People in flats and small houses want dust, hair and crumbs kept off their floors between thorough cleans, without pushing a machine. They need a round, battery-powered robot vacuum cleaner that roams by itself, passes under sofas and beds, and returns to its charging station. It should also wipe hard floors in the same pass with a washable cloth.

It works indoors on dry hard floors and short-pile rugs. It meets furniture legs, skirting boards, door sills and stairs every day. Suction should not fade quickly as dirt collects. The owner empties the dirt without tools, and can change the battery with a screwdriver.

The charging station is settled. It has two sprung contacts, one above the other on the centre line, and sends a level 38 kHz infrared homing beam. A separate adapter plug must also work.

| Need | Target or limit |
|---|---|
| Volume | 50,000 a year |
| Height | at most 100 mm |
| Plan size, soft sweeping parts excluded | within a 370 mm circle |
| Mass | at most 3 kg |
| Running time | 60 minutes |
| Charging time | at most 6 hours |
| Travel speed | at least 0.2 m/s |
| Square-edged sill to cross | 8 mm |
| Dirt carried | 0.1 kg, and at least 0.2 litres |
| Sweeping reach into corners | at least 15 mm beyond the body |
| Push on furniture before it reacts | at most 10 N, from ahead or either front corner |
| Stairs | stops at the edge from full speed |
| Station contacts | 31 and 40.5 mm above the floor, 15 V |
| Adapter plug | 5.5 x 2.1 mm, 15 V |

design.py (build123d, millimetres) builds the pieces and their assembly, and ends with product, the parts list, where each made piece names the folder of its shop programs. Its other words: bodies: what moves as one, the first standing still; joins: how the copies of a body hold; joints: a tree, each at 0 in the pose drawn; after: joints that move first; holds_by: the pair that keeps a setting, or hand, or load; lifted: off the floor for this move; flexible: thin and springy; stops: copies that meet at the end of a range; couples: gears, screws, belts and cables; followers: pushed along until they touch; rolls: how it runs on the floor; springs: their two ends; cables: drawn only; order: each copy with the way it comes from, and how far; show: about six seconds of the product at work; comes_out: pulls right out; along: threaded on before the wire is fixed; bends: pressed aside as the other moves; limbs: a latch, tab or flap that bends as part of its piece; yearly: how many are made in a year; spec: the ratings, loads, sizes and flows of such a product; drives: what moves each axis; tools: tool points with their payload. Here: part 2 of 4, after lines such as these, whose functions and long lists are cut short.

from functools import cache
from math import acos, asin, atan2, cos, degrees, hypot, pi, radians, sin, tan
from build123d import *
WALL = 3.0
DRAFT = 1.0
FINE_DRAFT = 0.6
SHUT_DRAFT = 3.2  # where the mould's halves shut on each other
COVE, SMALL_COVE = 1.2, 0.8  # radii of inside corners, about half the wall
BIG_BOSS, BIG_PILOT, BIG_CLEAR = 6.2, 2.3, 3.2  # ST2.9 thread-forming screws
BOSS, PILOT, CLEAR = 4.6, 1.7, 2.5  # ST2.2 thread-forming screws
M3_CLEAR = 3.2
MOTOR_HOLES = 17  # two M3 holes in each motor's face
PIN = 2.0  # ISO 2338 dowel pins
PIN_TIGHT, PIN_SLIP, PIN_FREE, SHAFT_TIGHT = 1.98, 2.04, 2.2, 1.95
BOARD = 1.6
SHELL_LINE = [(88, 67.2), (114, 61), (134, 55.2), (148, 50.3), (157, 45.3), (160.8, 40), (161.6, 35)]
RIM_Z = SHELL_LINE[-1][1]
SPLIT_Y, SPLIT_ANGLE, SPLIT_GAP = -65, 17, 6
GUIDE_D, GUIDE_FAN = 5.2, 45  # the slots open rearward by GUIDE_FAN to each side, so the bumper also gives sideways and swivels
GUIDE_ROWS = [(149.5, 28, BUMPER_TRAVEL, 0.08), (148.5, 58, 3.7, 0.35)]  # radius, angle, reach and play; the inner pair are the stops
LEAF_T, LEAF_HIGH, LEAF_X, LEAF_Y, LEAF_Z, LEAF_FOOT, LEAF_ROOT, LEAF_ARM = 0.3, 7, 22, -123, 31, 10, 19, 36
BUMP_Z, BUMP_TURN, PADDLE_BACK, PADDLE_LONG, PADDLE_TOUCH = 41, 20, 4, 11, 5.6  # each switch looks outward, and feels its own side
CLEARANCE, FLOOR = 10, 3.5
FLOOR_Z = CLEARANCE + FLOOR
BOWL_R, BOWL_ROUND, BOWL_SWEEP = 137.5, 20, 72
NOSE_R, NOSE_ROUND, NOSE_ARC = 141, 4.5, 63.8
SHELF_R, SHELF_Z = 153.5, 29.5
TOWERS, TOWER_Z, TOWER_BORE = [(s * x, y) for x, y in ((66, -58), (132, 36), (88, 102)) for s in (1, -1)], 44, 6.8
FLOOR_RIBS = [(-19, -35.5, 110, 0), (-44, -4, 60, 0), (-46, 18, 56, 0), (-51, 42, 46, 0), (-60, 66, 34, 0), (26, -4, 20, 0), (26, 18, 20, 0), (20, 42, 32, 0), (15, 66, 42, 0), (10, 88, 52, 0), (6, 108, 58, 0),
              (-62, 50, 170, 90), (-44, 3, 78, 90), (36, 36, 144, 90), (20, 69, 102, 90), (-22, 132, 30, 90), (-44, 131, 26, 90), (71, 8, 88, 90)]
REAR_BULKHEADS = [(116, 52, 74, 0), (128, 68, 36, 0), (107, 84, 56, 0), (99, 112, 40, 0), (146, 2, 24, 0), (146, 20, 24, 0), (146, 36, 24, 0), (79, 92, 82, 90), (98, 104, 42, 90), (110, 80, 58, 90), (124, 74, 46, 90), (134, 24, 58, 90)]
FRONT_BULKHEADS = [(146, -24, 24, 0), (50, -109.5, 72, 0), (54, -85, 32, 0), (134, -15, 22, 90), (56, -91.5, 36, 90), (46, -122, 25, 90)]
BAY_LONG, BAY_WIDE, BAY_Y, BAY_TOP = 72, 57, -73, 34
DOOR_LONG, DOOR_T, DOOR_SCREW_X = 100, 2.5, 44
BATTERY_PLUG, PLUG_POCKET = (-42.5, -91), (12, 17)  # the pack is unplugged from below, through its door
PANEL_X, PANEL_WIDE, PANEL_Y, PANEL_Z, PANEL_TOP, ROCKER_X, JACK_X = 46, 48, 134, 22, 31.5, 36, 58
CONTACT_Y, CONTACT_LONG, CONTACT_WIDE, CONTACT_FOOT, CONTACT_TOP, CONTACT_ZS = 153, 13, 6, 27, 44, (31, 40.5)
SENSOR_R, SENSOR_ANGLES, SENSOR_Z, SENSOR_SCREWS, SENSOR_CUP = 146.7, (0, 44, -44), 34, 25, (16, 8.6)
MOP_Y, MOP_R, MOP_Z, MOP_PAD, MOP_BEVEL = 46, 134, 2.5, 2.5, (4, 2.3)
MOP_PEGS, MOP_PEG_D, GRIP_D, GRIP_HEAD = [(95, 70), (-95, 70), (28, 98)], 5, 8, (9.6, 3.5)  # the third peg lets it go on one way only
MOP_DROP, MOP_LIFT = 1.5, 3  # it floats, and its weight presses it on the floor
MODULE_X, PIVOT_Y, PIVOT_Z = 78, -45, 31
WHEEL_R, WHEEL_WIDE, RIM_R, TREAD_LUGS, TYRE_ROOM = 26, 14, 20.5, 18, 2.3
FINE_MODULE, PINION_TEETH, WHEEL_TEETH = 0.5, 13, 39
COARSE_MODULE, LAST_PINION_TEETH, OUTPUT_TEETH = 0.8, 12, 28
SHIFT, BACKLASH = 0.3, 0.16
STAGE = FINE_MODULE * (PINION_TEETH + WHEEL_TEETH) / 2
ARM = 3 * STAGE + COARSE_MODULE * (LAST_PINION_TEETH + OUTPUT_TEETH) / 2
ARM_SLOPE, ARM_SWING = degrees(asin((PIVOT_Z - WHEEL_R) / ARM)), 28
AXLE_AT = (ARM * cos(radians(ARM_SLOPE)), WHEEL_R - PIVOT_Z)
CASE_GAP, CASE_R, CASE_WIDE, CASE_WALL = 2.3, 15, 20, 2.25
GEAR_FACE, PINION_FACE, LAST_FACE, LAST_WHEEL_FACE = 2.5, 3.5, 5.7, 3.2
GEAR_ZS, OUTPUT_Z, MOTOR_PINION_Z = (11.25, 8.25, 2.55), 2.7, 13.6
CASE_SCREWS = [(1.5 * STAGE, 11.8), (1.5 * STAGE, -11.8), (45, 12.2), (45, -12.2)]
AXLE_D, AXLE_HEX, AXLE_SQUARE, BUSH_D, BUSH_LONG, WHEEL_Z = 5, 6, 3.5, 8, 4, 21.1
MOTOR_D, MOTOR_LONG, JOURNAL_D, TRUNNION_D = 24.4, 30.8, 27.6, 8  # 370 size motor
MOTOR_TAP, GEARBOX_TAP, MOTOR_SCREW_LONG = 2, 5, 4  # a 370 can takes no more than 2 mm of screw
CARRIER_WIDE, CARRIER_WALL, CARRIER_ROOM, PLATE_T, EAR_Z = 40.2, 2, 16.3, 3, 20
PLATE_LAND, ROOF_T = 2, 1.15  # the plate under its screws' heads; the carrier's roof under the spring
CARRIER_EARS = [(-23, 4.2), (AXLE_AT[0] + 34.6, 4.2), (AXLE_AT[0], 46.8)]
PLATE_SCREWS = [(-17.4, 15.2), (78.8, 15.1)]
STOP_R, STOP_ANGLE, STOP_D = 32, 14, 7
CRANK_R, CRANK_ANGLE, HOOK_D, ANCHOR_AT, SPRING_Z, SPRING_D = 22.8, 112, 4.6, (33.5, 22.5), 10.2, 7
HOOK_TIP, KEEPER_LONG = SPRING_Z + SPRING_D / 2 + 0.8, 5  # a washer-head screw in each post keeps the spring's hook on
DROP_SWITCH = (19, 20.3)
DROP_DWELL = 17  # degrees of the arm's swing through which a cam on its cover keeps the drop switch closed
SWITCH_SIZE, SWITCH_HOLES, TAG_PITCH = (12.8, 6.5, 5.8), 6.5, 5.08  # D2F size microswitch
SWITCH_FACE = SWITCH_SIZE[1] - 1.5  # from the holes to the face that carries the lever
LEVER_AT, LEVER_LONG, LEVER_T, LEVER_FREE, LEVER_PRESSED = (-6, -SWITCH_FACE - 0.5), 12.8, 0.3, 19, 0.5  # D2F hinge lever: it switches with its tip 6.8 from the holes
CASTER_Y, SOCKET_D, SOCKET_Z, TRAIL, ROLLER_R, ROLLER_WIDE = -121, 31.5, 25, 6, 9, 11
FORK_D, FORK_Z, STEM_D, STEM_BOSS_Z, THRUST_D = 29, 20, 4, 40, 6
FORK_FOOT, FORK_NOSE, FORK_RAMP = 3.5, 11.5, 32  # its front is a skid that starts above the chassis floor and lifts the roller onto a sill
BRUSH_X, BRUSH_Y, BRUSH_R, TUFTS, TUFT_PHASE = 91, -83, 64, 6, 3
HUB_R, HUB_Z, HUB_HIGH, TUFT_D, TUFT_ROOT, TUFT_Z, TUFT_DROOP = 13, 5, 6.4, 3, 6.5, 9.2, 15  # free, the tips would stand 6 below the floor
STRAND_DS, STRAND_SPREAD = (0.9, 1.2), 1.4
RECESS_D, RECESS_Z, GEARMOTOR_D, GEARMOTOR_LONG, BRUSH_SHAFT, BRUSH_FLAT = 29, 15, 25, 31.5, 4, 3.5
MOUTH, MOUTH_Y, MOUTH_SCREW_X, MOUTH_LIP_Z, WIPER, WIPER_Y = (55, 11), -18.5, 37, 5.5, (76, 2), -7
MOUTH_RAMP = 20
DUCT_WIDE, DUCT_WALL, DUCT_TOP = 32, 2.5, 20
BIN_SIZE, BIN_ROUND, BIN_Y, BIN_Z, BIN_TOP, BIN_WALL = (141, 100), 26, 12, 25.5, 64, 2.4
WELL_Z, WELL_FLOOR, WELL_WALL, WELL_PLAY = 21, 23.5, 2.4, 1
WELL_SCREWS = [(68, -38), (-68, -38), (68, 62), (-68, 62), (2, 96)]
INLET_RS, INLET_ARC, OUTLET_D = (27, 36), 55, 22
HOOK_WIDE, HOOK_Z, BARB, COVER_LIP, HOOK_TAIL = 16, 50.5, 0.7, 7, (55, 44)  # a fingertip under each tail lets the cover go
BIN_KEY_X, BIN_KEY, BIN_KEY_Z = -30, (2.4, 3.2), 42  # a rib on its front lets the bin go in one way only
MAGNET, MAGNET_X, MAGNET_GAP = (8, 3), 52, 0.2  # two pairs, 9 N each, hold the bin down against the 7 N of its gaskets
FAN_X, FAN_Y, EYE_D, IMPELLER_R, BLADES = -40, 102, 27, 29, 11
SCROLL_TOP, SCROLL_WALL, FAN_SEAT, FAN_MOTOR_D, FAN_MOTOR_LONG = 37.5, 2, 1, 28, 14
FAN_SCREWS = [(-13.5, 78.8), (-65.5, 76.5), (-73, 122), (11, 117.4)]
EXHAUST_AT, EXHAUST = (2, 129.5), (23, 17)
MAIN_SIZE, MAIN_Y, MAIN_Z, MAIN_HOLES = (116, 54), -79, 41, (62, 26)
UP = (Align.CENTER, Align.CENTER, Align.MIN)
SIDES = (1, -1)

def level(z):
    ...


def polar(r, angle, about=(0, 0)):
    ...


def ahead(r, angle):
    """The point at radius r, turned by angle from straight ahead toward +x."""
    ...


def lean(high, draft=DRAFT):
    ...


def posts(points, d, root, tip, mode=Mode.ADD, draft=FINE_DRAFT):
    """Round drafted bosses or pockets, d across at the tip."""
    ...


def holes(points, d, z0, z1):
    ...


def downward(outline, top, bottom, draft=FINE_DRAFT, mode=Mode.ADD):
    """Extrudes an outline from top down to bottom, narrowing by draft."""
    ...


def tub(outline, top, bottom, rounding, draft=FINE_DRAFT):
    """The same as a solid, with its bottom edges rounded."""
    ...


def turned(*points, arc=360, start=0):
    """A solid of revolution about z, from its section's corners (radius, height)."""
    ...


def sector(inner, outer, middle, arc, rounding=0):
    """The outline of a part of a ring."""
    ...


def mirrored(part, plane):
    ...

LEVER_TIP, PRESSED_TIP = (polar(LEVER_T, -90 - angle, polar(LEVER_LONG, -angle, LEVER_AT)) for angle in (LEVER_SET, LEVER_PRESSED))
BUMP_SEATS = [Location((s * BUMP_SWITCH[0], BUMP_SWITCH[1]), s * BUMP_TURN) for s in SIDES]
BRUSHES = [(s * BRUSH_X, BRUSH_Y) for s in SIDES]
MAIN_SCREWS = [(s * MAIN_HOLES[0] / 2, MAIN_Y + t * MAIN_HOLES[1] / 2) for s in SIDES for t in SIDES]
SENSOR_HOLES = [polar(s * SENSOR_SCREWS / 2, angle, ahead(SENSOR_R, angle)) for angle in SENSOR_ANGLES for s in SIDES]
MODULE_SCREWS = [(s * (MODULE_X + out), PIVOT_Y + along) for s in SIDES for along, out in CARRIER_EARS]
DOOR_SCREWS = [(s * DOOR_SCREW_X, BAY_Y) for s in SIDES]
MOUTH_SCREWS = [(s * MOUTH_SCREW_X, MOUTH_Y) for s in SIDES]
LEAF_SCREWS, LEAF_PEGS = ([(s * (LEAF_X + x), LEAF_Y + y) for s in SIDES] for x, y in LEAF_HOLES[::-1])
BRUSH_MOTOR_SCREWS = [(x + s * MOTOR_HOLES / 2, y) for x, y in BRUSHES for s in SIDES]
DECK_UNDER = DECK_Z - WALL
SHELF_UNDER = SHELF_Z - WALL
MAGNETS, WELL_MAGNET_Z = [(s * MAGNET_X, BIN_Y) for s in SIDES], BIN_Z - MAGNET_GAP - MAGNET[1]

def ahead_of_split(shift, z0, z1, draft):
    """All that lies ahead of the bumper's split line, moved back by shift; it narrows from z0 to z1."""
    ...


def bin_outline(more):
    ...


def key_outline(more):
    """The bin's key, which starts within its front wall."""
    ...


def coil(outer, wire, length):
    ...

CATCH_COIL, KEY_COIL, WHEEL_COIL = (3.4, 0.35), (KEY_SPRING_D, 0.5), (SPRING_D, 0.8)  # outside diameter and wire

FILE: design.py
# ---------------------------------------------------------------- chassis, all

@cache
def chassis_hull(inset=0.0):
    """The chassis as one solid: a bowl at the rear, and at the front a nose with a shelf for the bumper."""
    floor, top = CLEARANCE + inset, RIM_Z + 30 * bool(inset)
    apex = inset / sin(radians(NOSE_ARC))
    with BuildPart() as hull:
        with BuildSketch(Plane.XZ):
            with BuildLine():
                bilge = CenterArc((BOWL_R, CLEARANCE + BOWL_ROUND), BOWL_ROUND - inset, -90, BOWL_SWEEP)
                rim = ((bilge @ 1).X + (RIM_Z - (bilge @ 1).Y) / tan(radians(BOWL_SWEEP)), RIM_Z)
                Polyline(bilge @ 1, rim, *([(rim[0], top)] if inset else []), (0, top), (0, floor), bilge @ 0)
            make_face()
        revolve(axis=Axis.Z)
        with BuildSketch(level(CLEARANCE - 1)):
            Polygon((0, apex), polar(400, -90 - NOSE_ARC, (0, apex)), polar(400, -90 + NOSE_ARC, (0, apex)), align=None)
        extrude(amount=60, taper=DRAFT, mode=Mode.SUBTRACT)
        with BuildSketch(Plane.XZ) as nose:
            wall = [(NOSE_R - inset + 0.8, top), (0, top)] if inset else [(NOSE_R + 0.3, SHELF_UNDER), (SHELF_R, SHELF_UNDER), (SHELF_R, SHELF_Z), (0, SHELF_Z)]
            Polygon((0, floor), (NOSE_R - inset, floor), *wall, align=None)
            fillet(nose.vertices().sort_by_distance((NOSE_R - inset, floor))[0], NOSE_ROUND - inset)
            if not inset:
                fillet(nose.vertices().sort_by_distance(wall[0])[0], COVE)
        revolve(axis=Axis.Z)
    return hull.part


@cache
def chassis_pockets(inset=0.0):
    """The rooms that open downward: battery bay, caster socket, brush recesses, screw towers and the switch panel's recess."""
    under = CLEARANCE - 1
    with BuildPart() as pockets:
        with BuildSketch(level(under)):
            with Locations((0, BAY_Y)):
                RectangleRounded(BAY_LONG + 1 + 2 * inset, BAY_WIDE + 1 + 2 * inset, 2 + inset)
        extrude(amount=BAY_TOP + inset - under, taper=DRAFT)
        with BuildSketch(level(under)):
            with Locations((BATTERY_PLUG[0] + 3, BATTERY_PLUG[1])):
                RectangleRounded(PLUG_POCKET[0] + 7 + 2 * inset, PLUG_POCKET[1] + 1 + 2 * inset, 2 + inset)
        extrude(amount=BAY_TOP + inset - under, taper=DRAFT)
        fillet(pockets.edges().group_by(Axis.Z)[-1], COVE + inset)
        with BuildSketch(level(under)):
            with Locations((0, BAY_Y)):
                RectangleRounded(DOOR_LONG + 0.5 + 2 * inset, BAY_WIDE + 1.2 + 2 * inset, 3 + inset)
        extrude(amount=DOOR_T + 1 + inset, taper=DRAFT)
        for places, d, roof in (([(0, CASTER_Y)], SOCKET_D - 0.5, SOCKET_Z), (BRUSHES, RECESS_D, RECESS_Z)):
            posts(places, d + 2 * inset, under, roof + inset, draft=DRAFT)
            fillet(pockets.edges().filter_by_position(Axis.Z, roof + inset - 0.01, roof + inset + 0.01).filter_by(lambda edge: edge.geom_type == GeomType.CIRCLE), COVE + inset)
        posts(TOWERS, TOWER_BORE + 1.4 * inset, under, TOWER_Z - WALL + inset)
        with BuildSketch(level(under)):
            with Locations((PANEL_X, PANEL_Y + 20 - lean(PANEL_Z - under))):
                RectangleRounded(PANEL_WIDE + 2 * inset, 40 + 1.4 * inset, 1.5 + inset / 2)
        extrude(amount=PANEL_TOP + inset - under, taper=DRAFT)
        fillet(pockets.edges().filter_by_position(Axis.Y, PANEL_Y - 5, 200).group_by(Axis.Z)[-1], 1)
    return pockets.part


def duct_outline(more):
    """The mouth's duct, and the duct from the bin's outlet to the fan's eye."""
    with BuildSketch() as mouth:
        with Locations((0, MOUTH_Y)):
            RectangleRounded(MOUTH[0] + 2 * more, MOUTH[1] + 2 * more, 3 + more)
    with BuildSketch() as duct:
        SlotCenterPoint((FAN_X / 2, (BIN_Y + FAN_Y) / 2), (FAN_X, FAN_Y), DUCT_WIDE + 2 * more)
    return mouth.sketch, duct.sketch


def rocker_cutout():
    with BuildPart() as cutout:
        with BuildSketch(Plane.XZ.offset(2.6 - PANEL_Y)):
            with Locations((ROCKER_X, PANEL_Z)):
                Rectangle(19.1, 12.8)
            with Locations((JACK_X, PANEL_Z)):
                Circle(4.1)
        extrude(amount=-3)
    return cutout.part


def panel_seats():
    """Upright seats on the drafted panel, for the rocker's bezel and the jack's flange."""
    with BuildPart() as seats:
        with BuildSketch(Plane.XZ.offset(-PANEL_Y + 0.2)):
            with Locations((PANEL_X, PANEL_Z)):
                Rectangle(PANEL_WIDE - 4, 16)
        extrude(amount=-2)
    return seats.part


def contact_slot():
    with BuildPart() as slot:
        with BuildSketch(level(RIM_Z + 1)):
            with Locations((0, CONTACT_Y + 8)):
                Rectangle(CONTACT_WIDE + 0.4, 24)
            with Locations((0, CONTACT_Y + 0.75)):
                Rectangle(CONTACT_WIDE + 6.4, 1.9)
        extrude(amount=CONTACT_FOOT - RIM_Z - 1, taper=FINE_DRAFT)
    return slot.part


def guide_slot(reach, play):
    """A fan with its point ahead: the leaves centre the post in the point, and a knock from any side slides it along a flank."""
    with BuildSketch() as slot:
        with BuildLine():
            back = CenterArc((0, 0), reach, 90 - GUIDE_FAN, 2 * GUIDE_FAN)
            Polyline(back @ 1, (0, 0), back @ 0)
        make_face()
        offset(amount=GUIDE_D / 2 + play)
    return slot.sketch


def make_chassis():
    root, shelf_root = FLOOR_Z - 0.5, SHELF_Z - 0.5
    with BuildPart() as fittings:
        add(chassis_pockets(WALL))
        for outline in duct_outline(DUCT_WALL):
            extrude(level(root) * outline, amount=DUCT_TOP - root, taper=DRAFT)
        with BuildSketch(level(root - 1)):
            with Locations(EXHAUST_AT):
                RectangleRounded(EXHAUST[0] + 5, EXHAUST[1] + 5, 3)
        extrude(amount=WELL_Z - root + 1, taper=DRAFT)
        both_sides = lambda ribs: [(s * x, *rest) for s in SIDES for x, *rest in ribs]
        for ribs, top in ((FLOOR_RIBS, WELL_Z - 1.8), (both_sides(FRONT_BULKHEADS), SHELF_Z - 0.5), (both_sides(REAR_BULKHEADS), RIM_Z - 0.5)):
            for way in (0, 90):
                with BuildSketch(level(root)):
                    for x, y, long, _ in (rib for rib in ribs if rib[3] == way):
                        with Locations(Location((x, y), way)):
                            Rectangle(long, 2.4)
                extrude(amount=top - root, taper=DRAFT)
        posts(WELL_SCREWS, BIG_BOSS, root, WELL_Z)
        posts(MODULE_SCREWS, BIG_BOSS, root, EAR_Z)
        posts(MOUTH_SCREWS, BIG_BOSS + 0.4, root, WELL_Z - 0.5)
        posts(DOOR_SCREWS, BIG_BOSS + 0.4, root, WELL_Z + 1)
        posts(MAIN_SCREWS, BOSS + 0.6, BAY_TOP + 1, MAIN_Z)
        posts([(0, CASTER_Y)], STEM_D + 4.6, SOCKET_Z + 1, STEM_BOSS_Z)
        posts(LEAF_SCREWS + LEAF_PEGS, BOSS, root, LEAF_Z)
        posts(LEAF_PEGS, CLEAR - 0.15, LEAF_Z, LEAF_Z + 2)
        with BuildSketch(level(root)):  # two ribs on the nose carry each bumper switch
            with Locations(*BUMP_SEATS), GridLocations(SWITCH_HOLES, 0, 2, 1):
                Rectangle(3, 6)
        extrude(amount=BUMP_Z - root, taper=FINE_DRAFT)
        with Locations(*[seat * Pos(t * SWITCH_HOLES / 2, 0, BUMP_Z) for seat in BUMP_SEATS for t in SIDES]):
            Cylinder(PIN / 2 + 0.04, SWITCH_SIZE[2] - 0.8, align=UP)
        with BuildSketch(level(FLOOR_Z + 6)):  # seat of the contact holder
            with Locations((0, CONTACT_Y + 3.2)):
                Rectangle(CONTACT_WIDE + 10.6, 10)
        extrude(amount=RIM_Z - FLOOR_Z - 6, taper=FINE_DRAFT)
        for outline in duct_outline(0):
            downward(outline, DUCT_TOP, root - 1, DRAFT, Mode.SUBTRACT)
        with BuildSketch(level(WELL_Z)):
            with Locations(EXHAUST_AT):
                RectangleRounded(*EXHAUST, 1)
        extrude(amount=root - WELL_Z - 2, taper=DRAFT, mode=Mode.SUBTRACT)
        add(chassis_hull(WALL / 2), mode=Mode.INTERSECT)
    with BuildPart() as chassis:
        add(chassis_hull())
        add(chassis_hull(FLOOR), mode=Mode.SUBTRACT)
        add(ahead_of_split(SPLIT_GAP, RIM_Z + 1, SHELF_Z, DRAFT), mode=Mode.SUBTRACT)
        add(fittings.part)
        posts(SENSOR_HOLES, BOSS, shelf_root, SENSOR_Z)
        lip = SHELL_LINE[-1][0] - WALL - 0.3  # it locates the top shell
        for start in (0, 96):
            add(turned((lip - 1.7, RIM_Z), (lip, RIM_Z), (lip - 0.4, RIM_Z + 1.5), (lip - 1.6, RIM_Z + 1.5), arc=84, start=start))
        add(chassis_pockets(), mode=Mode.SUBTRACT)
        add([panel_seats(), rocker_cutout(), contact_slot()], mode=Mode.SUBTRACT)
        with BuildSketch(mode=Mode.PRIVATE) as relief:  # the bay's rear wall gives way to the bin well
            with Locations((0, BIN_Y - BIN_SIZE[1] / 2 - WELL_PLAY - WELL_WALL)):
                Rectangle(BAY_LONG + 10, 1.2)
        downward(relief.sketch, BAY_TOP + WALL + 1, WELL_Z - 0.3, mode=Mode.SUBTRACT)
        with BuildSketch(level(CLEARANCE - 1)):  # wheel windows, mouth and exhaust slots
            with Locations(*[(s * (MODULE_X + CARRIER_WIDE / 2 - 0.5), PIVOT_Y + 38.5) for s in SIDES]):
                RectangleRounded(CARRIER_WIDE - 1.6, 89, 1)
            with Locations((0, MOUTH_Y)):
                RectangleRounded(MOUTH[0] - 0.4, MOUTH[1] - 0.4, 2.8)
            with Locations(EXHAUST_AT):
                with GridLocations(4.7, 0, 5, 1):
                    SlotOverall(EXHAUST[1] - 1.5, 3, rotation=90)
        extrude(amount=FLOOR + 1.4, mode=Mode.SUBTRACT)
        with BuildSketch(level(SHELF_UNDER - 0.4)):  # bumper slots and sensor windows
            for r, angle, reach, play in GUIDE_ROWS:
                with Locations(*[ahead(r, s * angle) for s in SIDES]):
                    add(guide_slot(reach, play))
            for angle in SENSOR_ANGLES:
                with Locations(Location(ahead(SENSOR_R, angle), angle)):
                    RectangleRounded(SENSOR_CUP[0] + 0.3, SENSOR_CUP[1] + 0.3, 1.6)
        extrude(amount=WALL + 0.5, mode=Mode.SUBTRACT)
        with BuildSketch(level(BAY_TOP - 0.1)):  # the battery's plug passes here
            with Locations(BATTERY_PLUG):
                RectangleRounded(PLUG_POCKET[0] - 2.4, PLUG_POCKET[1] - 2.4, 1.5)
        extrude(amount=WALL + 0.2, mode=Mode.SUBTRACT)
        holes(TOWERS, BIG_CLEAR, TOWER_Z - WALL - 1, TOWER_Z)
        holes(MOP_PEGS, GRIP_D + 0.7, CLEARANCE - 1, FLOOR_Z + 1)
        holes(WELL_SCREWS, BIG_PILOT, WELL_Z, WELL_Z - 8)
        holes(MODULE_SCREWS, BIG_PILOT, EAR_Z, EAR_Z - 7.8)
        holes(MOUTH_SCREWS, BIG_PILOT, CLEARANCE - 1, WELL_Z - 3)
        holes(DOOR_SCREWS, BIG_PILOT, CLEARANCE - 1, WELL_Z - 0.8)
        holes(MAIN_SCREWS, PILOT, MAIN_Z, MAIN_Z - 5.6)
        holes(LEAF_SCREWS, PILOT, LEAF_Z, LEAF_Z - 8.4)
        holes(SENSOR_HOLES, PILOT, SENSOR_Z, SENSOR_Z - 5.6)
        holes([(0, CASTER_Y)], STEM_D + 0.2, SOCKET_Z - 1, STEM_BOSS_Z)
        holes(BRUSHES, 7.2, RECESS_Z - 1, RECESS_Z + WALL)
        holes(BRUSH_MOTOR_SCREWS, M3_CLEAR, RECESS_Z - 1, RECESS_Z + WALL)
    return chassis.part


def countersunk(points, z):
    """Holes for ISO 7050 ST2.9 or ISO 7046 M3 screws, whose heads lie flush in a face at z that looks down."""
    holes(points, BIG_CLEAR, z, z + 4)
    with Locations(*[(x, y, z) for x, y in points]):
        Cone(2.8, BIG_CLEAR / 2, 2.8 - BIG_CLEAR / 2, align=UP, mode=Mode.SUBTRACT)


def make_battery_door():
    with BuildPart() as door:
        with BuildSketch():
            RectangleRounded(DOOR_LONG, BAY_WIDE + 0.6, 3)
        extrude(amount=DOOR_T, taper=DRAFT)
        with BuildSketch(level(DOOR_T)):  # lips that enter the bay
            with GridLocations(BAY_LONG - 1, 0, 2, 1):
                Rectangle(1.4, BAY_WIDE - 8)
        extrude(amount=2.5, taper=DRAFT)
        countersunk([(x, 0) for x, _ in DOOR_SCREWS], 0)
    return door.part


def make_battery():
    """Three 18650 cells side by side in a sleeve, with the protection board across one end."""
    with BuildPart() as pack:
        with BuildSketch(Plane.YZ):
            with GridLocations(18.4, 0, 3, 1):
                Circle(9.5)
            Rectangle(36.8, 15)
        extrude(amount=34, both=True)
    return pack.part


def make_battery_pad():
    with BuildPart() as pad:
        with BuildSketch():
            RectangleRounded(56, 44, 3)
        extrude(amount=4)
    return pad.part


def make_mouth_frame():
    """The 55 mm suction mouth: a spigot into the chassis duct, two guard bars, side wings and a slot for the wiper. Its front and its wings are one ramp, which rides up on a sill."""
    plate, slot_y, front = CLEARANCE - DOOR_T, WIPER_Y - MOUTH_Y, -MOUTH[1] / 2 - 7
    with BuildPart() as frame:
        with BuildSketch(level(CLEARANCE)):
            with Locations((0, front)):
                RectangleRounded(2 * MOUTH_SCREW_X + 11, slot_y + 5 - front, 3, align=(Align.CENTER, Align.MIN))
        extrude(amount=-DOOR_T)
        with BuildSketch(mode=Mode.PRIVATE) as holder:
            with Locations((0, slot_y)):
                RectangleRounded(WIPER[0] + 6, WIPER[1] + 6, 2.5)
        downward(holder.sketch, plate, MOUTH_LIP_Z, 40)
        with BuildSketch(mode=Mode.PRIVATE) as wings:
            with GridLocations(MOUTH[0] + 5.4, 0, 2, 1), Locations((0, front + 2)):
                Rectangle(2, slot_y - front - 3.2, align=(Align.CENTER, Align.MIN))
        downward(wings.sketch, plate, MOUTH_LIP_Z, DRAFT)
        with BuildSketch(level(CLEARANCE)):
            RectangleRounded(MOUTH[0] - 0.8, MOUTH[1] - 0.8, 2.6)
        extrude(amount=WALL, taper=DRAFT)
        with BuildSketch(level(plate - 0.01)):
            RectangleRounded(*MOUTH, 3)
        extrude(amount=1.5, taper=45, mode=Mode.SUBTRACT)
        with BuildSketch(level(CLEARANCE + WALL)):
            RectangleRounded(MOUTH[0] - 2.9, MOUTH[1] - 2.9, 1.55)
        extrude(amount=-DOOR_T - WALL, taper=DRAFT, mode=Mode.SUBTRACT)
        with BuildSketch(level(plate)):
            with GridLocations(MOUTH[0] / 3, 0, 2, 1):
                Rectangle(1.5, MOUTH[1] + 1)
        extrude(amount=DOOR_T)
        with BuildSketch(Plane.YZ):
            Polygon((front, CLEARANCE - 1), (front, MOUTH_LIP_Z - 1), (front + (CLEARANCE - MOUTH_LIP_Z) / tan(radians(MOUTH_RAMP)), MOUTH_LIP_Z - 1), align=None)
        extrude(amount=WIPER[0], both=True, mode=Mode.SUBTRACT)
        with BuildSketch(level(MOUTH_LIP_Z)):
            with Locations((0, slot_y)):
                Rectangle(WIPER[0] + 0.2, WIPER[1] + 0.06)
        extrude(amount=plate - MOUTH_LIP_Z + 0.5, taper=FINE_DRAFT, mode=Mode.SUBTRACT)
        countersunk([(x, 0) for x, _ in MOUTH_SCREWS], plate)
    return frame.part


WIPER_HIGH = CLEARANCE - DOOR_T


def make_wiper():
    with BuildPart() as wiper:
        with BuildSketch():
            RectangleRounded(WIPER[0], WIPER_HIGH, 0.6)
        extrude(amount=WIPER[1])
    return wiper.part


MOP_TOP, GRIP_NECK = MOP_Z + FLOOR, FLOOR_Z + MOP_DROP - MOP_Z - FLOOR


def mop_outline(less):
    with BuildSketch() as outline:
        Circle(MOP_R - less)
        with Locations((0, MOP_Y + less)):
            Rectangle(2 * MOP_R, 2 * MOP_R, align=(Align.CENTER, Align.MAX), mode=Mode.SUBTRACT)
        fillet(outline.vertices(), 9 - less)
    return outline.sketch


def make_mop_plate():
    """Its underside is bevelled all round like a ski; its ribs end its lift."""
    with BuildPart() as plate:
        downward(mop_outline(0), MOP_Z + MOP_BEVEL[1], MOP_Z, degrees(atan2(*MOP_BEVEL)))
        extrude(level(MOP_Z + MOP_BEVEL[1]) * mop_outline(0), amount=FLOOR - MOP_BEVEL[1], taper=DRAFT)
        with BuildSketch(level(MOP_TOP)):
            with Locations((0, MOP_PEGS[0][1])), GridLocations(0, 36, 1, 2):
                Rectangle(2 * MOP_PEGS[0][0] - 20, 2.2)
            with Locations((0, MOP_PEGS[0][1])), GridLocations(40, 0, 5, 1):
                Rectangle(2.2, 36)
        extrude(amount=CLEARANCE - MOP_LIFT - MOP_TOP)
        posts(MOP_PEGS, MOP_PEG_D, MOP_TOP, MOP_TOP + GRIP_NECK - 1.5)
        posts(MOP_PEGS, MOP_PEG_D - 2.8, MOP_Z, MOP_TOP + GRIP_NECK - 3, Mode.SUBTRACT)
    return plate.part

def make_mop_pad():
    with BuildPart() as pad:
        extrude(mop_outline(MOP_BEVEL[0]), amount=MOP_PAD)
    return pad.part


def make_mop_grip():
    """A rubber stud: its hollow head pops through the chassis floor, and its neck slides there."""
    head, top = GRIP_HEAD[0] / 2, GRIP_NECK + GRIP_HEAD[1]
    with BuildPart() as grip:
        add(turned((0, 0), (GRIP_D / 2 - 0.1, 0), (GRIP_D / 2, GRIP_NECK - 0.2), (head, GRIP_NECK + 0.25), (head, GRIP_NECK + 1.35), (head - 1.2, top), (0, top)))
        posts([(0, 0)], MOP_PEG_D - 0.02, 0, top, Mode.SUBTRACT)
    return grip.part


# ---------------------------------------------------------------- wheel modules, all
# The arm's pieces lie with x from the pivot to the axle and z outward from the cover's outer face.

GEAR_PINS = [(k * STAGE, 0) for k in (1, 2, 3)]
CASE_FLOOR = CASE_WIDE - CASE_WALL
SLEEVE_END = CARRIER_WIDE - CASE_GAP
WHEEL_MOTOR_SCREWS = [(0, s * MOTOR_HOLES / 2) for s in SIDES]
CRANK_AT = polar(CRANK_R, CRANK_ANGLE)
CAM_AT = (DROP_SWITCH[0] - PRESSED_TIP[0], DROP_SWITCH[1] + PRESSED_TIP[1])  # where the drop switch's lever rests on its cam
SPRING_WAY = degrees(atan2(ANCHOR_AT[1] - CRANK_AT[1], ANCHOR_AT[0] - CRANK_AT[0]))
HOOK_R = (HOOK_D + WHEEL_COIL[1]) / 2
SPRING_ENDS = (polar(-HOOK_R, SPRING_WAY, CRANK_AT), polar(HOOK_R, SPRING_WAY, ANCHOR_AT))  # the hooks bear on the far sides of their posts
WHEEL_SPRING = hypot(*(b - a for a, b in zip(*SPRING_ENDS)))


def teeth(module, count, shift, turn=0):
    """The outline of a 20 degree involute spur gear, with a tooth on the x axis."""
    pressure = radians(20)
    pitch = module * count / 2
    base, tip, root = pitch * cos(pressure), pitch + module * (1 + shift), pitch - module * (1.25 - shift)
    involute = lambda r: tan(acos(base / r)) - acos(base / r)
    half = lambda r: degrees((pi / 2 + 2 * shift * tan(pressure) - BACKLASH / 2) / count + involute(pitch) - involute(max(r, base)))
    start = max(base, root)
    flank = (start, (2 * start + tip) / 3, tip)
    with BuildSketch() as outline:
        with BuildLine():
            for k in range(count):
                at = turn + 360 * k / count
                for s in SIDES:
                    ThreePointArc(*[polar(r, at + s * half(r)) for r in flank])
                    if root < base:
                        Line(polar(root, at + s * half(root)), polar(base, at + s * half(base)))
                Line(polar(tip, at - half(tip)), polar(tip, at + half(tip)))
                Line(polar(root, at + half(root)), polar(root, at + 360 / count - half(root)))
        make_face()
    return outline.sketch


def make_motor_pinion():
    with BuildPart() as pinion:
        extrude(teeth(FINE_MODULE, PINION_TEETH, SHIFT), amount=PINION_FACE + 0.5)
        holes([(0, 0)], SHAFT_TIGHT, 0, PINION_FACE + 0.5)
    return pinion.part


def compound_gear(module, count, face, wheel_face):
    with BuildPart() as gear:
        extrude(teeth(module, count, SHIFT), amount=face)
        extrude(level(face) * teeth(FINE_MODULE, WHEEL_TEETH, -SHIFT), amount=wheel_face)
        holes([(0, 0)], PIN + 0.15, 0, face + wheel_face)
    return gear.part


def make_step_gear():
    return compound_gear(FINE_MODULE, PINION_TEETH, PINION_FACE, GEAR_FACE)


def make_last_step_gear():
    return compound_gear(COARSE_MODULE, LAST_PINION_TEETH, LAST_FACE, LAST_WHEEL_FACE)


OUTPUT_FACE = 5.2


def make_output_gear():
    with BuildPart() as gear:
        extrude(teeth(COARSE_MODULE, OUTPUT_TEETH, -SHIFT, 180 / OUTPUT_TEETH), amount=OUTPUT_FACE)
        with BuildSketch(level(OUTPUT_FACE)):
            Circle(8)
            Circle(5.4, mode=Mode.SUBTRACT)
        extrude(amount=-2.8, mode=Mode.SUBTRACT)
        with BuildSketch():
            RegularPolygon(AXLE_HEX / 2 - 0.025, 6, major_radius=False)
        extrude(amount=OUTPUT_FACE, mode=Mode.SUBTRACT)
    return gear.part


AXLE_START, AXLE_SHOULDER, AXLE_END = -1.5, CASE_WIDE + 0.6, WHEEL_Z + 9.5
WHEEL_WEB, AXLE_TAP, AXLE_DRILL = 1.8, 5, (1.6, 6)  # the wheel's M2 screw clamps its web on the axle's end


def make_axle():
    with BuildPart() as axle:
        add(turned((0, AXLE_START), (AXLE_D / 2 - 0.4, AXLE_START), (AXLE_D / 2 - 0.02, AXLE_START + 0.4), (AXLE_D / 2 - 0.02, AXLE_SHOULDER), (0, AXLE_SHOULDER)))
        with BuildSketch(level(OUTPUT_Z)):
            RegularPolygon(AXLE_HEX / 2, 6, major_radius=False)
        extrude(amount=OUTPUT_FACE)
        with BuildSketch(level(AXLE_SHOULDER)):
            Rectangle(AXLE_SQUARE, AXLE_SQUARE)
        extrude(amount=AXLE_END - AXLE_SHOULDER)
        drill_r, floor = AXLE_DRILL[0] / 2, AXLE_END - AXLE_DRILL[1]
        add(turned((0, floor - 0.6 * drill_r), (drill_r, floor), (drill_r, AXLE_END), (0, AXLE_END)), mode=Mode.SUBTRACT)
        holes([(0, 0)], 2, AXLE_END - AXLE_TAP, AXLE_END)
    return axle.part


def make_axle_bush():
    with BuildPart() as bush:
        Cylinder(BUSH_D / 2, BUSH_LONG, align=UP)
        holes([(0, 0)], AXLE_D + 0.02, 0, BUSH_LONG)
        chamfer(bush.edges().filter_by(GeomType.CIRCLE), 0.25)
    return bush.part


def arm_outline(r):
    with BuildSketch() as outline:
        SlotCenterPoint((ARM / 2, 0), (ARM, 0), 2 * r)
    return outline.sketch


GEAR_TOPS = [GEAR_ZS[0] + PINION_FACE + GEAR_FACE, GEAR_ZS[1] + PINION_FACE + GEAR_FACE, GEAR_ZS[2] + LAST_FACE + LAST_WHEEL_FACE]
END_PLAY = 0.15
THRUST_RING, GATE_ROOM = 7.2, 0.7  # round its thrust ring the gearcase stands back from the output gear's gate


def make_gearcase():
    thrust = OUTPUT_Z + OUTPUT_FACE + END_PLAY
    with BuildPart() as room:
        with BuildSketch(level(CASE_WALL)) as plan:
            add(arm_outline(CASE_R - 2))
            with Locations(*CASE_SCREWS):
                Circle(BOSS / 2 - 0.2, mode=Mode.SUBTRACT)
            fillet(plan.vertices().filter_by_position(Axis.X, 1, ARM - 1), COVE)
        extrude(amount=CASE_FLOOR - CASE_WALL, taper=FINE_DRAFT)
        fillet(room.edges().group_by(Axis.Z)[-1], SMALL_COVE)
    with BuildPart() as case:
        extrude(level(CASE_WALL) * arm_outline(CASE_R), amount=CASE_FLOOR, taper=FINE_DRAFT)
        add(room.part, mode=Mode.SUBTRACT)
        add(turned((MOTOR_D / 2 + 0.1, CASE_WIDE), (CASE_R - 0.3, CASE_WIDE), (CASE_R - 0.5, SLEEVE_END - CARRIER_WALL - 0.25), (JOURNAL_D / 2, SLEEVE_END - CARRIER_WALL - 0.25),
                   (JOURNAL_D / 2 - lean(CARRIER_WALL), SLEEVE_END), (JOURNAL_D / 2 - 0.4, SLEEVE_END + 0.4), (MOTOR_D / 2 + 0.3, SLEEVE_END + 0.4)))
        fillet(case.edges().filter_by(GeomType.CIRCLE).filter_by(lambda edge: abs(edge.radius - MOTOR_D / 2 - 0.1) < 0.01), SMALL_COVE)
        for pin, top in zip(GEAR_PINS, GEAR_TOPS):
            posts([pin], PIN + 2.2, CASE_FLOOR, top + END_PLAY)
        posts([(ARM, 0)], BUSH_D + 2.6, CASE_FLOOR, thrust + GATE_ROOM)
        posts([(ARM, 0)], THRUST_RING, thrust + GATE_ROOM, thrust, draft=15)
        posts([(ARM, 0)], AXLE_D + 0.3, OUTPUT_Z + OUTPUT_FACE, CASE_WIDE - BUSH_LONG, Mode.SUBTRACT)  # the axle's hexagon bears on this bore's rim
        holes([(ARM, 0)], BUSH_D - 0.05, CASE_WIDE - BUSH_LONG, CASE_WIDE)
        holes(GEAR_PINS, PIN_SLIP, 0, CASE_WIDE - 1)
        holes(CASE_SCREWS, PILOT, 0, CASE_WALL + 6.6)
        holes([(0, 0)], 6.6, CASE_FLOOR, CASE_WIDE)
        holes(WHEEL_MOTOR_SCREWS, M3_CLEAR, CASE_FLOOR, CASE_WIDE)
    return case.part


def make_right_gear_cover():
    crank, stop = polar(CRANK_R, CRANK_ANGLE + ARM_SLOPE), polar(STOP_R, STOP_ANGLE)
    reach, cam_start = -CASE_GAP - PLATE_T, degrees(atan2(CAM_AT[1], CAM_AT[0])) + ARM_SLOPE
    with BuildPart() as cover:
        with BuildSketch():
            add(arm_outline(CASE_R))
            add(sector(CASE_R - 1, hypot(*CAM_AT), cam_start, 2 * DROP_DWELL, 0.6))  # the drop switch's cam, concentric with the pivot
            SlotCenterPoint((crank[0] / 2, crank[1] / 2), crank, HOOK_D + 3)
        extrude(amount=CASE_WALL)
        with BuildSketch(level(CASE_WALL)):  # the lap that keeps hair out, and locates the cover
            add(sector(CASE_R - 3.1, CASE_R - 2.1, 180, 170))
            with Locations((2.5 * STAGE, 0)), GridLocations(0, 2 * CASE_R - 5.2, 1, 2):
                Rectangle(18, 1)
        extrude(amount=1.5)
        posts([crank], HOOK_D, CASE_WALL, HOOK_TIP - CASE_GAP, draft=0.5)
        for pin, foot in zip(GEAR_PINS, GEAR_ZS):
            posts([pin], PIN + 2.2, CASE_WALL - 0.5, foot - END_PLAY)
        posts([(ARM, 0)], BUSH_D + 3.4, CASE_WALL - 0.5, AXLE_START - 0.4)
        posts([(0, 0)], TRUNNION_D + 3, 0, 0.2 - CASE_GAP)
        with Locations((0, 0, reach)):
            Cylinder(TRUNNION_D / 2, PLATE_T + 0.5, align=UP)
        posts([stop], STOP_D, 0, reach)
        holes([(0, 0)], TRUNNION_D - 3.4, reach, CASE_WALL)
        holes([stop], STOP_D - 3, reach + 1.2, CASE_WALL)
        holes([(ARM, 0)], BUSH_D - 0.05, AXLE_START, CASE_WALL)
        holes([(ARM, 0)], AXLE_D + 1, AXLE_START - 1, CASE_WALL)
        holes(GEAR_PINS, PIN_SLIP, 0.9, CASE_WIDE)
        holes(CASE_SCREWS, CLEAR, 0, CASE_WALL)
        holes([crank], PILOT, HOOK_TIP - CASE_GAP, HOOK_TIP - CASE_GAP - KEEPER_LONG - 0.6)
    return cover.part


def make_left_gear_cover():
    return mirrored(make_right_gear_cover(), Plane.XZ)


def rim_outline():
    """The wheel's rim with the six keys that drive the tyre."""
    with BuildSketch() as outline:
        Circle(RIM_R)
        with PolarLocations(RIM_R, 6):
            Rectangle(2.4, 3)
    return outline.sketch


def make_wheel():
    with BuildPart() as wheel:
        extrude(rim_outline(), amount=WHEEL_WIDE, taper=DRAFT)
        with BuildSketch():
            Circle(RIM_R + 2.2)
        extrude(amount=1.5)
        with BuildSketch(mode=Mode.PRIVATE) as pockets:
            Circle(RIM_R - 2.2)
            Circle(4.6, mode=Mode.SUBTRACT)
            with PolarLocations(RIM_R / 2, 6):
                Rectangle(RIM_R, 1.8, mode=Mode.SUBTRACT)
            fillet(pockets.vertices(), COVE + 0.1)
        add(tub(pockets.sketch, WHEEL_WIDE, 2.5, 1), mode=Mode.SUBTRACT)
        nose = AXLE_SHOULDER + 0.2 - WHEEL_Z
        posts([(0, 0)], BUSH_D, 0, nose)
        with BuildSketch(level(nose)):
            Rectangle(AXLE_SQUARE + 0.23, AXLE_SQUARE + 0.23)
        extrude(amount=AXLE_END - WHEEL_Z - nose, taper=0.52, mode=Mode.SUBTRACT)
        posts([(0, 0)], AXLE_D + 0.2, WHEEL_WIDE, AXLE_END - WHEEL_Z + WHEEL_WEB, Mode.SUBTRACT)
        holes([(0, 0)], 2.2, 0, WHEEL_WIDE)
    return wheel.part


def make_tyre():
    """Two staggered rows of lugs, moulded over the wheel."""
    middle = (WHEEL_WIDE + 1.5) / 2
    with BuildPart() as tyre:
        for end, phase in ((1.5, 0), (WHEEL_WIDE, 180 / TREAD_LUGS)):
            with BuildSketch(level(middle)):
                Circle(WHEEL_R)
                with PolarLocations(WHEEL_R, TREAD_LUGS, phase):
                    Rectangle(4, 3.4, mode=Mode.SUBTRACT)
            extrude(amount=end - middle, taper=FINE_DRAFT)
        extrude(rim_outline(), amount=WHEEL_WIDE, taper=DRAFT, mode=Mode.SUBTRACT)
    return tyre.part


CARRIER_FOOT, FOOT_BEVEL = FLOOR_Z - PIVOT_Z + 0.1, 19.5
CARRIER_HEEL = (0.1 - CARRIER_ROOM - CARRIER_WALL, AXLE_AT[0] + WHEEL_R + TYRE_ROOM + CARRIER_WALL - 0.1)


def carrier_outline(more):
    """The room in which arm and wheel swing, seen along the axle; it is open at the bottom."""
    arch, bottom = WHEEL_R + TYRE_ROOM + more, FLOOR_Z - PIVOT_Z - 4
    with BuildSketch() as outline:
        with BuildLine():
            roof, front, rear = CARRIER_ROOM + more, -CARRIER_ROOM - more, AXLE_AT[0] + arch
            meet = degrees(asin((roof - AXLE_AT[1]) / arch))
            vault = CenterArc(AXLE_AT, arch, 0, 180 - meet)
            Polyline(vault @ 1, (front, roof), (front, bottom - more), (rear, bottom - more), vault @ 0)
        make_face()
        fillet(outline.vertices().sort_by_distance((front, roof))[0], 6 + more)
    return outline.sketch


def carrier_room():
    with BuildPart() as room:
        extrude(carrier_outline(0), amount=CARRIER_WIDE - CARRIER_WALL, taper=0.55)
        fillet(room.edges().group_by(Axis.Z)[-1], CARRIER_WALL / 2)
        with BuildSketch():  # the crank and the drop switch pass through the roof
            with Locations((6.8, CARRIER_ROOM)):
                Rectangle(40.5, 8)
        extrude(amount=SWITCH_SIZE[2] + 0.5, taper=SHUT_DRAFT)
    return room.part


def make_right_carrier():
    ear = EAR_Z - PIVOT_Z
    with BuildPart() as carrier:
        extrude(carrier_outline(CARRIER_WALL), amount=CARRIER_WIDE, taper=0.55)
        fillet(carrier.edges().group_by(Axis.Z)[-1], 1.5 * CARRIER_WALL)
        posts(PLATE_SCREWS, BOSS, 0, 9)
        with BuildSketch(Plane.XZ.offset(-ear)):
            for along, out in CARRIER_EARS[:2]:
                with Locations((along - 1 * (1 if along > 0 else -1), out)):
                    Rectangle(8.4, 2 * out)
        extrude(amount=-DOOR_T)
        with BuildSketch(level(CARRIER_EARS[2][1] - 8)):
            with Locations((CARRIER_EARS[2][0], ear + DOOR_T / 2)):
                Rectangle(8.6, DOOR_T + 2 * lean(6, FINE_DRAFT))
        extrude(amount=12, taper=FINE_DRAFT)
        fillet(carrier.edges().filter_by(Axis.Y).group_by(Axis.Z)[-1], 2)
        add(carrier_room(), mode=Mode.SUBTRACT)
        with BuildSketch(level(CARRIER_WIDE + 10)):
            with Locations((30, CARRIER_FOOT + lean(CARRIER_WIDE + 10, 0.55) - 20)):
                Rectangle(200, 40)
        extrude(amount=-CARRIER_WIDE - 11, taper=0.55, mode=Mode.SUBTRACT)
        with BuildSketch():  # a bevel runs out along each wall's foot, and the parting line follows its edge
            with Locations((sum(CARRIER_HEEL) / 2, CARRIER_FOOT)):
                Trapezoid(CARRIER_HEEL[1] - CARRIER_HEEL[0] + 2 / tan(radians(FOOT_BEVEL)), 2, FOOT_BEVEL)
        extrude(amount=CARRIER_WIDE - CARRIER_WALL, taper=0.55, mode=Mode.SUBTRACT)
        with BuildSketch(level(CARRIER_WIDE + 10)):  # the roof is thinned where the spring and its hooks pass
            with Locations((9.75, CARRIER_ROOM + ROOF_T - lean(CARRIER_WIDE + 10, 0.55) + 5)):
                Rectangle(49, 10)
        extrude(amount=-CARRIER_WIDE - 11, taper=0.55, mode=Mode.SUBTRACT)
        holes([(0, 0)], JOURNAL_D + 0.3, CARRIER_WIDE - CARRIER_WALL, CARRIER_WIDE)
        holes(PLATE_SCREWS, PILOT, 0, 7)
        with BuildSketch(Plane.XZ.offset(0.1 - ear)):
            with Locations(*CARRIER_EARS):
                Circle(BIG_CLEAR / 2)
        extrude(amount=-DOOR_T - 0.2, mode=Mode.SUBTRACT)
    return carrier.part


def make_left_carrier():
    return mirrored(make_right_carrier(), Plane.XZ)


def make_right_carrier_plate():
    start = STOP_ANGLE - ARM_SLOPE
    play = degrees(0.2 / STOP_R)
    with BuildPart() as plate:
        with BuildSketch():
            add(carrier_outline(CARRIER_WALL))
            with Locations((30, CARRIER_FOOT - 20)):
                Rectangle(200, 40, mode=Mode.SUBTRACT)
            with Locations(*PLATE_SCREWS):
                Circle(BOSS / 2 + 0.7)
            with Locations((28, CARRIER_ROOM)):
                RectangleRounded(36, 12.6, 3)
            with Locations(ANCHOR_AT):
                Circle(HOOK_D / 2 + 1.1)
            Circle(TRUNNION_D / 2 + 0.15, mode=Mode.SUBTRACT)
            SlotArc(Edge.make_circle(STOP_R, start_angle=start - ARM_SWING + play, end_angle=start - play), STOP_D + 0.45, mode=Mode.SUBTRACT)
        extrude(amount=-PLATE_T)
        posts([ANCHOR_AT], HOOK_D, 0, HOOK_TIP, draft=0.5)
        with Locations(*[(DROP_SWITCH[0] + s * SWITCH_HOLES / 2, DROP_SWITCH[1]) for s in SIDES]):
            Cylinder(PIN / 2 + 0.02, SWITCH_SIZE[2] - 0.8, align=UP)
        holes(PLATE_SCREWS, CLEAR, -PLATE_T, 0)
        holes(PLATE_SCREWS, BOSS + 2.4, -PLATE_T, -PLATE_LAND)
        holes([ANCHOR_AT], PILOT, HOOK_TIP, HOOK_TIP - KEEPER_LONG - 0.6)
    return plate.part


def make_left_carrier_plate():
    return mirrored(make_right_carrier_plate(), Plane.XZ)


def make_wheel_spring():
    """Its ends are open where the hooks go round their posts."""
    with BuildPart() as spring:
        add(coil(*WHEEL_COIL, WHEEL_SPRING))
        with Locations((0, 0, 0), (0, 0, WHEEL_SPRING)):
            Box(HOOK_D + 0.4, SPRING_D, 4 * HOOK_R, mode=Mode.SUBTRACT)
    return spring.part


def motor_case(d, long, shaft, boss, tapped=GEARBOX_TAP):
    """A motor's can: its face lies at z = 0 and its shaft points to -z."""
    with BuildPart() as can:
        add(turned((0, -boss[1]), (boss[0] / 2, -boss[1]), (boss[0] / 2, 0), (d / 2 - 0.6, 0), (d / 2, 0.6), (d / 2, long - 0.4), (d / 2 - 0.4, long), (0, long)))
        holes([(0, 0)], shaft + 0.06, -boss[1], long)
        holes([(0, 0)], d / 2 + 0.6, 1.5, long - 1.5)
        holes([(0, s * MOTOR_HOLES / 2) for s in SIDES], 3, 0, tapped)
    return can.part


def motor_core(d, long, shaft, reach, tail=0):
    return turned((0, -reach), (shaft / 2 - 0.25, -reach), (shaft / 2, 0.25 - reach), (shaft / 2, 1.6), (d / 4, 1.6), (d / 4, long - 1.6), (shaft / 2, long - 1.6), (shaft / 2, long + tail), (0, long + tail))


def make_wheel_motor():
    with BuildPart() as motor:
        add(motor_case(MOTOR_D, MOTOR_LONG, PIN, (6.4, 1.7), MOTOR_TAP + 0.5))
        with BuildSketch(level(MOTOR_LONG)):  # encoder board
            Circle(MOTOR_D / 2 - 0.4)
            Circle(2, mode=Mode.SUBTRACT)
        extrude(amount=BOARD)
        with BuildSketch(level(MOTOR_LONG + BOARD)):  # its socket and its Hall sensor
            with Locations((-8.4, 0)):
                Rectangle(3.6, 11)
            with Locations((7.6, 0)):
                Rectangle(1.5, 4)
        extrude(amount=3.6)
    return motor.part


def make_wheel_rotor():
    with BuildPart() as rotor:
        add(motor_core(MOTOR_D, MOTOR_LONG, PIN, CASE_WIDE - MOTOR_PINION_Z + 0.3, 3))
        with Locations((0, 0, MOTOR_LONG + BOARD + 0.6)):  # magnet disc
            Cylinder(6, 3, align=UP)
    return rotor.part


def make_microswitch():
    """It lies on its side at z = 0, with the lever toward -y."""
    with BuildPart() as switch:
        with BuildSketch():
            with Locations((0, SWITCH_SIZE[1] / 2 - SWITCH_FACE)):
                Rectangle(*SWITCH_SIZE[:2])
        extrude(amount=SWITCH_SIZE[2])
        with Locations((0, 2.3, SWITCH_SIZE[2] / 2)), GridLocations(TAG_PITCH, 0, 3, 1):
            Box(0.9, 2, 0.6)
        with Locations((-5.2, -SWITCH_FACE, SWITCH_SIZE[2] / 2)):
            Box(1.6, 1, 4)
        holes([(s * SWITCH_HOLES / 2, 0) for s in SIDES], PIN, 0, SWITCH_SIZE[2])
    return switch.part


def make_switch_lever():
    with BuildPart() as lever:
        Box(LEVER_LONG, LEVER_T, 4, align=(Align.MIN, Align.MAX, Align.CENTER))
    return lever.part


# ---------------------------------------------------------------- caster, all

CHEEK, ROLLER_PIN_LONG, STEM_HEAD, CLIP = 2.3, 16, (7, 1.2), (3.2, 0.6)  # DIN 6799 3.2
STEM_PLAY = 0.5  # under the clip; stem, boss and fork scatter by 0.4 at most
STEM_TOP = STEM_BOSS_Z + STEM_PLAY + 2


def make_caster_fork():
    inside, nose = ROLLER_WIDE + 0.6, -FORK_D / 2
    with BuildPart() as fork:
        posts([(0, 0)], FORK_D - 0.5, FORK_Z + 2, FORK_FOOT, draft=DRAFT)
        with BuildSketch(level(FORK_FOOT)):
            with Locations((0, TRAIL + 5)):
                Rectangle(inside + 0.2, 2 * ROLLER_R + 12)
            with BuildSketch(mode=Mode.PRIVATE) as hollows:
                Circle(FORK_D / 2 - 2.2)
                Rectangle(inside + 2 * CHEEK, FORK_D, mode=Mode.SUBTRACT)
            add(hollows.sketch)
            with Locations((0, -8.7)), GridLocations(6.6, 0, 2, 1):
                RectangleRounded(4.6, 5.4, 1.5)
        extrude(amount=FORK_Z - FORK_FOOT, taper=FINE_DRAFT, mode=Mode.SUBTRACT)
        with BuildSketch(Plane.YZ):  # the skid, and a shorter one for backing off
            Polygon((nose, FORK_NOSE), (nose, 0), (nose + FORK_NOSE / tan(radians(FORK_RAMP)), 0), align=None)
            Polygon((TRAIL - 3, 0), (-nose + 1, 0), (-nose + 1, lean(-nose + 4 - TRAIL, FORK_RAMP + 3)), align=None)
        extrude(amount=FORK_D, both=True, mode=Mode.SUBTRACT)
        posts([(0, 0)], STEM_D + 4.4, FORK_Z + 2, SOCKET_Z - 0.8)
        posts([(0, 0)], THRUST_D, SOCKET_Z - 0.8, SOCKET_Z - 0.05, draft=45)  # a narrow thrust face lets it swivel
        holes([(0, 0)], STEM_D - 0.06, FORK_Z, SOCKET_Z)
        with Locations((0, TRAIL, ROLLER_R)):
            Cylinder(SHAFT_TIGHT / 2, inside + 2 * CHEEK + 1, rotation=(0, 90, 0), mode=Mode.SUBTRACT)
        with Locations(*[(s * (inside / 2 + CHEEK + 5), TRAIL, ROLLER_R) for s in SIDES]):
            Cylinder(PIN_FREE / 2 + 0.2, 9, rotation=(0, 90, 0), mode=Mode.SUBTRACT)
    return fork.part


def make_roller():
    half = ROLLER_WIDE / 2
    with BuildPart() as roller:
        with BuildSketch(Plane.XZ):
            with BuildLine():
                for s in SIDES:
                    TangentArc((ROLLER_R, 0), (ROLLER_R - 1, s * (half - 0.3)), tangent=(-0.03, s))
                    Polyline((ROLLER_R - 1, s * (half - 0.3)), (6.6, s * (half - 0.3)), (6.4, s * 1.2), (3.1, s * 1.2), (2.9, s * half), (PIN_FREE / 2, s * half), (PIN_FREE / 2, 0))
            make_face()
        revolve(axis=Axis.Z)
    return roller.part


STEM_LINE = [(0, FORK_Z - STEM_HEAD[1]), (STEM_HEAD[0] / 2 - 0.3, FORK_Z - STEM_HEAD[1]), (STEM_HEAD[0] / 2, FORK_Z - STEM_HEAD[1] + 0.3), (STEM_HEAD[0] / 2, FORK_Z), (STEM_D / 2, FORK_Z),
             (STEM_D / 2, STEM_TOP - 0.4), (STEM_D / 2 - 0.4, STEM_TOP), (0, STEM_TOP)]
CLIP_Z = STEM_BOSS_Z + STEM_PLAY


def make_caster_stem():
    with BuildPart() as stem:
        add(turned(*STEM_LINE))
        add(turned((CLIP[0] / 2, CLIP_Z), (STEM_D, CLIP_Z), (STEM_D, CLIP_Z + CLIP[1] + 0.05), (CLIP[0] / 2, CLIP_Z + CLIP[1] + 0.05)), mode=Mode.SUBTRACT)
    return stem.part


def make_clip():
    with BuildPart() as clip:
        with BuildSketch():
            Circle(3.5)
            Circle(CLIP[0] / 2, mode=Mode.SUBTRACT)
            with Locations((2.5, 0)):
                Rectangle(5, 2.7, mode=Mode.SUBTRACT)
        extrude(amount=CLIP[1])
    return clip.part


# ---------------------------------------------------------------- side brushes

GEARMOTOR_Z = RECESS_Z + WALL
SHAFT_END = HUB_Z + 4.4
TUFT_SPARE = 0.4  # the holes are drilled deeper than the tufts reach
HUB_NECK = RECESS_Z - 1.5
TUFT_SEAT = Plane(origin=(TUFT_ROOT, 0, TUFT_Z), x_dir=(0, 1, 0), z_dir=(cos(radians(TUFT_DROOP)), 0, -sin(radians(TUFT_DROOP))))


def hub_blank():
    """The hub as moulded, before its tuft holes are drilled."""
    with BuildPart() as hub:
        posts([(0, 0)], 2 * HUB_R - 0.2, HUB_Z, HUB_Z + HUB_HIGH, draft=DRAFT)
        with BuildSketch(level(HUB_Z + HUB_HIGH)):
            Circle(HUB_R - 1.7)
            Circle(5, mode=Mode.SUBTRACT)
            with PolarLocations(HUB_R / 2, TUFTS):
                Rectangle(HUB_R, TUFT_D + 1.8, mode=Mode.SUBTRACT)
        extrude(amount=1.6 - HUB_HIGH, taper=DRAFT, mode=Mode.SUBTRACT)
        posts([(0, 0)], BRUSH_SHAFT + 3.4, HUB_Z + HUB_HIGH, HUB_NECK)
        with BuildSketch(level(SHAFT_END)):
            Circle(BRUSH_SHAFT / 2 + 0.06)
            with Locations((BRUSH_FLAT - BRUSH_SHAFT / 2 + 1.06, 0)):
                Rectangle(2, BRUSH_SHAFT, mode=Mode.SUBTRACT)
        extrude(amount=HUB_NECK - SHAFT_END, mode=Mode.SUBTRACT)
        holes([(0, 0)], 5.6, HUB_Z, SHAFT_END - 2)
        holes([(0, 0)], 2.3, HUB_Z, SHAFT_END)
    return hub.part


def make_brush_hub():
    with BuildPart() as hub:
        add(hub_blank())
        with PolarLocations(0, TUFTS), Locations(TUFT_SEAT.location):
            add(turned((0, -TUFT_SPARE - 0.3 * TUFT_D), (TUFT_D / 2, -TUFT_SPARE), (TUFT_D / 2, HUB_R), (0, HUB_R)), mode=Mode.SUBTRACT)
    return hub.part


def make_tuft():
    """A bundle of nylon bristles along z, as the floor bends it: it curves up from its hole's line, and its tips lie side by side."""
    root = HUB_R - TUFT_ROOT + 1.5
    tip = TUFT_SEAT.to_local_coords(Vector(BRUSH_R, 0, STRAND_DS[1] / 2 * cos(radians(TUFT_DROOP))))
    with BuildPart() as tuft:
        Cylinder(TUFT_D / 2 + 0.03, root, align=UP)
        for k, (x, y) in enumerate(((-1, 0), (-0.5, 0.87), (-0.5, -0.87), (0, 0), (0.5, 0.87), (0.5, -0.87), (1, 0))):
            for t in (0, 0.25, 0.5, 0.75, 1):
                with BuildSketch(level(root - 0.3 + (tip.Z - root + 0.3) * t)):
                    with Locations((x + ((k - 3) * STRAND_SPREAD - x) * t, y + (tip.Y - y) * (3 * t ** 2 - t ** 3) / 2)):
                        Circle((STRAND_DS[0] + (STRAND_DS[1] - STRAND_DS[0]) * t ** 2) / 2)
            loft()
    return tuft.part


def make_brush_gearmotor():
    with BuildPart() as motor:
        add(motor_case(GEARMOTOR_D, GEARMOTOR_LONG, BRUSH_SHAFT, (7, 2.5)))
        add(turned((GEARMOTOR_D / 2 - 0.3, 19), (GEARMOTOR_D, 19), (GEARMOTOR_D, GEARMOTOR_LONG), (GEARMOTOR_D / 2 - 0.3, GEARMOTOR_LONG)), mode=Mode.SUBTRACT)
        with Locations((0, 0, GEARMOTOR_LONG - 1.5)):
            Cylinder(3.2, 2.2, align=UP)
        with Locations((0, 0, GEARMOTOR_LONG)), GridLocations(0, 17, 1, 2):  # solder tags
            Box(2, 0.5, 2, align=UP)
    return motor.part


def make_brush_shaft():
    reach = GEARMOTOR_Z - SHAFT_END
    with BuildPart() as shaft:
        add(motor_core(GEARMOTOR_D, GEARMOTOR_LONG, BRUSH_SHAFT, reach, -1.55))
        with Locations((BRUSH_FLAT - BRUSH_SHAFT / 2 + 1, 0, -reach)):
            Box(2, BRUSH_SHAFT, HUB_NECK - SHAFT_END + 0.5, align=UP, mode=Mode.SUBTRACT)
        holes([(0, 0)], 2, -reach, 5 - reach)
    return shaft.part


def flat_ring(outer, inner, thick):
    with BuildPart() as ring:
        with BuildSketch():
            Circle(outer / 2)
            Circle(inner / 2, mode=Mode.SUBTRACT)
        extrude(amount=thick)
    return ring.part


def make_felt_washer():
    return flat_ring(10.4, BRUSH_SHAFT + 0.2, 1.5)


# ---------------------------------------------------------------- air path, all

def inlet_outline(more):
    middle = sum(INLET_RS) / 2
    with BuildSketch() as outline:
        with Locations((0, BIN_Y)):
            add(sector(INLET_RS[0] - more, INLET_RS[1] + more, 270, INLET_ARC + 2 * degrees(more / middle), 1.5 + more / 2))
    return outline.sketch


def scroll_outline(more):
    """The fan's scroll, which widens clockwise from its tongue to the exhaust."""
    first, second, third = IMPELLER_R + 2.8 + more, IMPELLER_R + 5.5 + more, IMPELLER_R + 6.3 + more
    south, east = EXHAUST_AT[1] - EXHAUST[1] / 2 - more, EXHAUST_AT[0] + EXHAUST[0] / 2 + more
    tongue = degrees(asin((south - FAN_Y) / first))
    with BuildSketch() as outline:
        with BuildLine():
            wide = CenterArc((FAN_X + third - second, FAN_Y + second - first), third, 90, 90)
            CenterArc((FAN_X, FAN_Y + second - first), second, 180, 90)
            narrow = CenterArc((FAN_X, FAN_Y), first, 270, 90 + tongue)
            Polyline(narrow @ 1, (east, south), (east, (wide @ 0).Y), wide @ 0)
        make_face()
        fillet(outline.vertices().group_by(Axis.X)[-1], 1.8 + more)
    return outline.sketch


def make_bin_well():
    """The bin's tub and the fan's scroll; their common floor roofs the chassis duct."""
    top = DECK_UNDER - 0.2
    with BuildPart() as well:
        extrude(level(WELL_Z) * bin_outline(WELL_PLAY + WELL_WALL + 0.2), amount=top - WELL_Z, taper=FINE_DRAFT)
        extrude(level(WELL_Z) * scroll_outline(SCROLL_WALL + 0.15), amount=SCROLL_TOP - WELL_Z, taper=FINE_DRAFT)
        with BuildSketch(level(WELL_Z)):
            add(duct_outline(DUCT_WALL + 2)[1])
            with Locations(EXHAUST_AT):
                RectangleRounded(EXHAUST[0] + 5, EXHAUST[1] + 5, 3)
            for x, y in WELL_SCREWS:
                SlotCenterPoint((x - 5 * (1 if x > 0 else -1), y + 2 * (1 if y < 0 else -1)), (x, y), 8)
        extrude(amount=WELL_FLOOR - WELL_Z)
        posts(FAN_SCREWS, BOSS, WELL_Z, SCROLL_TOP)
        add([tub(bin_outline(WELL_PLAY), top, WELL_FLOOR, COVE), tub(scroll_outline(0), SCROLL_TOP, WELL_FLOOR, SCROLL_WALL / 2)], mode=Mode.SUBTRACT)
        with BuildSketch(level(WELL_FLOOR)):  # pads that the bin stands on
            with Locations((0, BIN_Y)), GridLocations(100, 66, 2, 2):
                SlotOverall(14, 2)
        extrude(amount=BIN_Z - WELL_FLOOR)
        posts(MAGNETS, MAGNET[0] + 3.4, WELL_FLOOR, BIN_Z - MAGNET_GAP)
        holes(MAGNETS, MAGNET[0] + 0.1, WELL_MAGNET_Z, BIN_Z)
        with BuildSketch(level(WELL_Z)):
            add(inlet_outline(0))
            with Locations((0, BIN_Y)):
                Circle(OUTLET_D / 2)
            with Locations((FAN_X, FAN_Y)):
                Circle(EYE_D / 2)
            with Locations(EXHAUST_AT):
                RectangleRounded(EXHAUST[0] - 1, EXHAUST[1] - 1, 1)
        extrude(amount=WELL_FLOOR - WELL_Z + 0.5, mode=Mode.SUBTRACT)
        with BuildSketch(level(top)):  # room for the cover's hooks
            with Locations((0, BIN_Y)):
                Rectangle(HOOK_WIDE + 6, BIN_SIZE[1] + 10)
        extrude(amount=HOOK_TAIL[1] - 1 - top, taper=FINE_DRAFT, mode=Mode.SUBTRACT)
        downward(key_outline(WELL_PLAY + 0.3), top, BIN_KEY_Z - 1, mode=Mode.SUBTRACT)
        holes(WELL_SCREWS, BIG_CLEAR, WELL_Z, WELL_FLOOR)
        holes(FAN_SCREWS, PILOT, SCROLL_TOP, SCROLL_TOP - 7)
    return well.part

def make_magnet():
    with BuildPart() as magnet:
        Cylinder(MAGNET[0] / 2, MAGNET[1], align=UP)
        chamfer(magnet.edges().filter_by(GeomType.CIRCLE), 0.15)
    return magnet.part
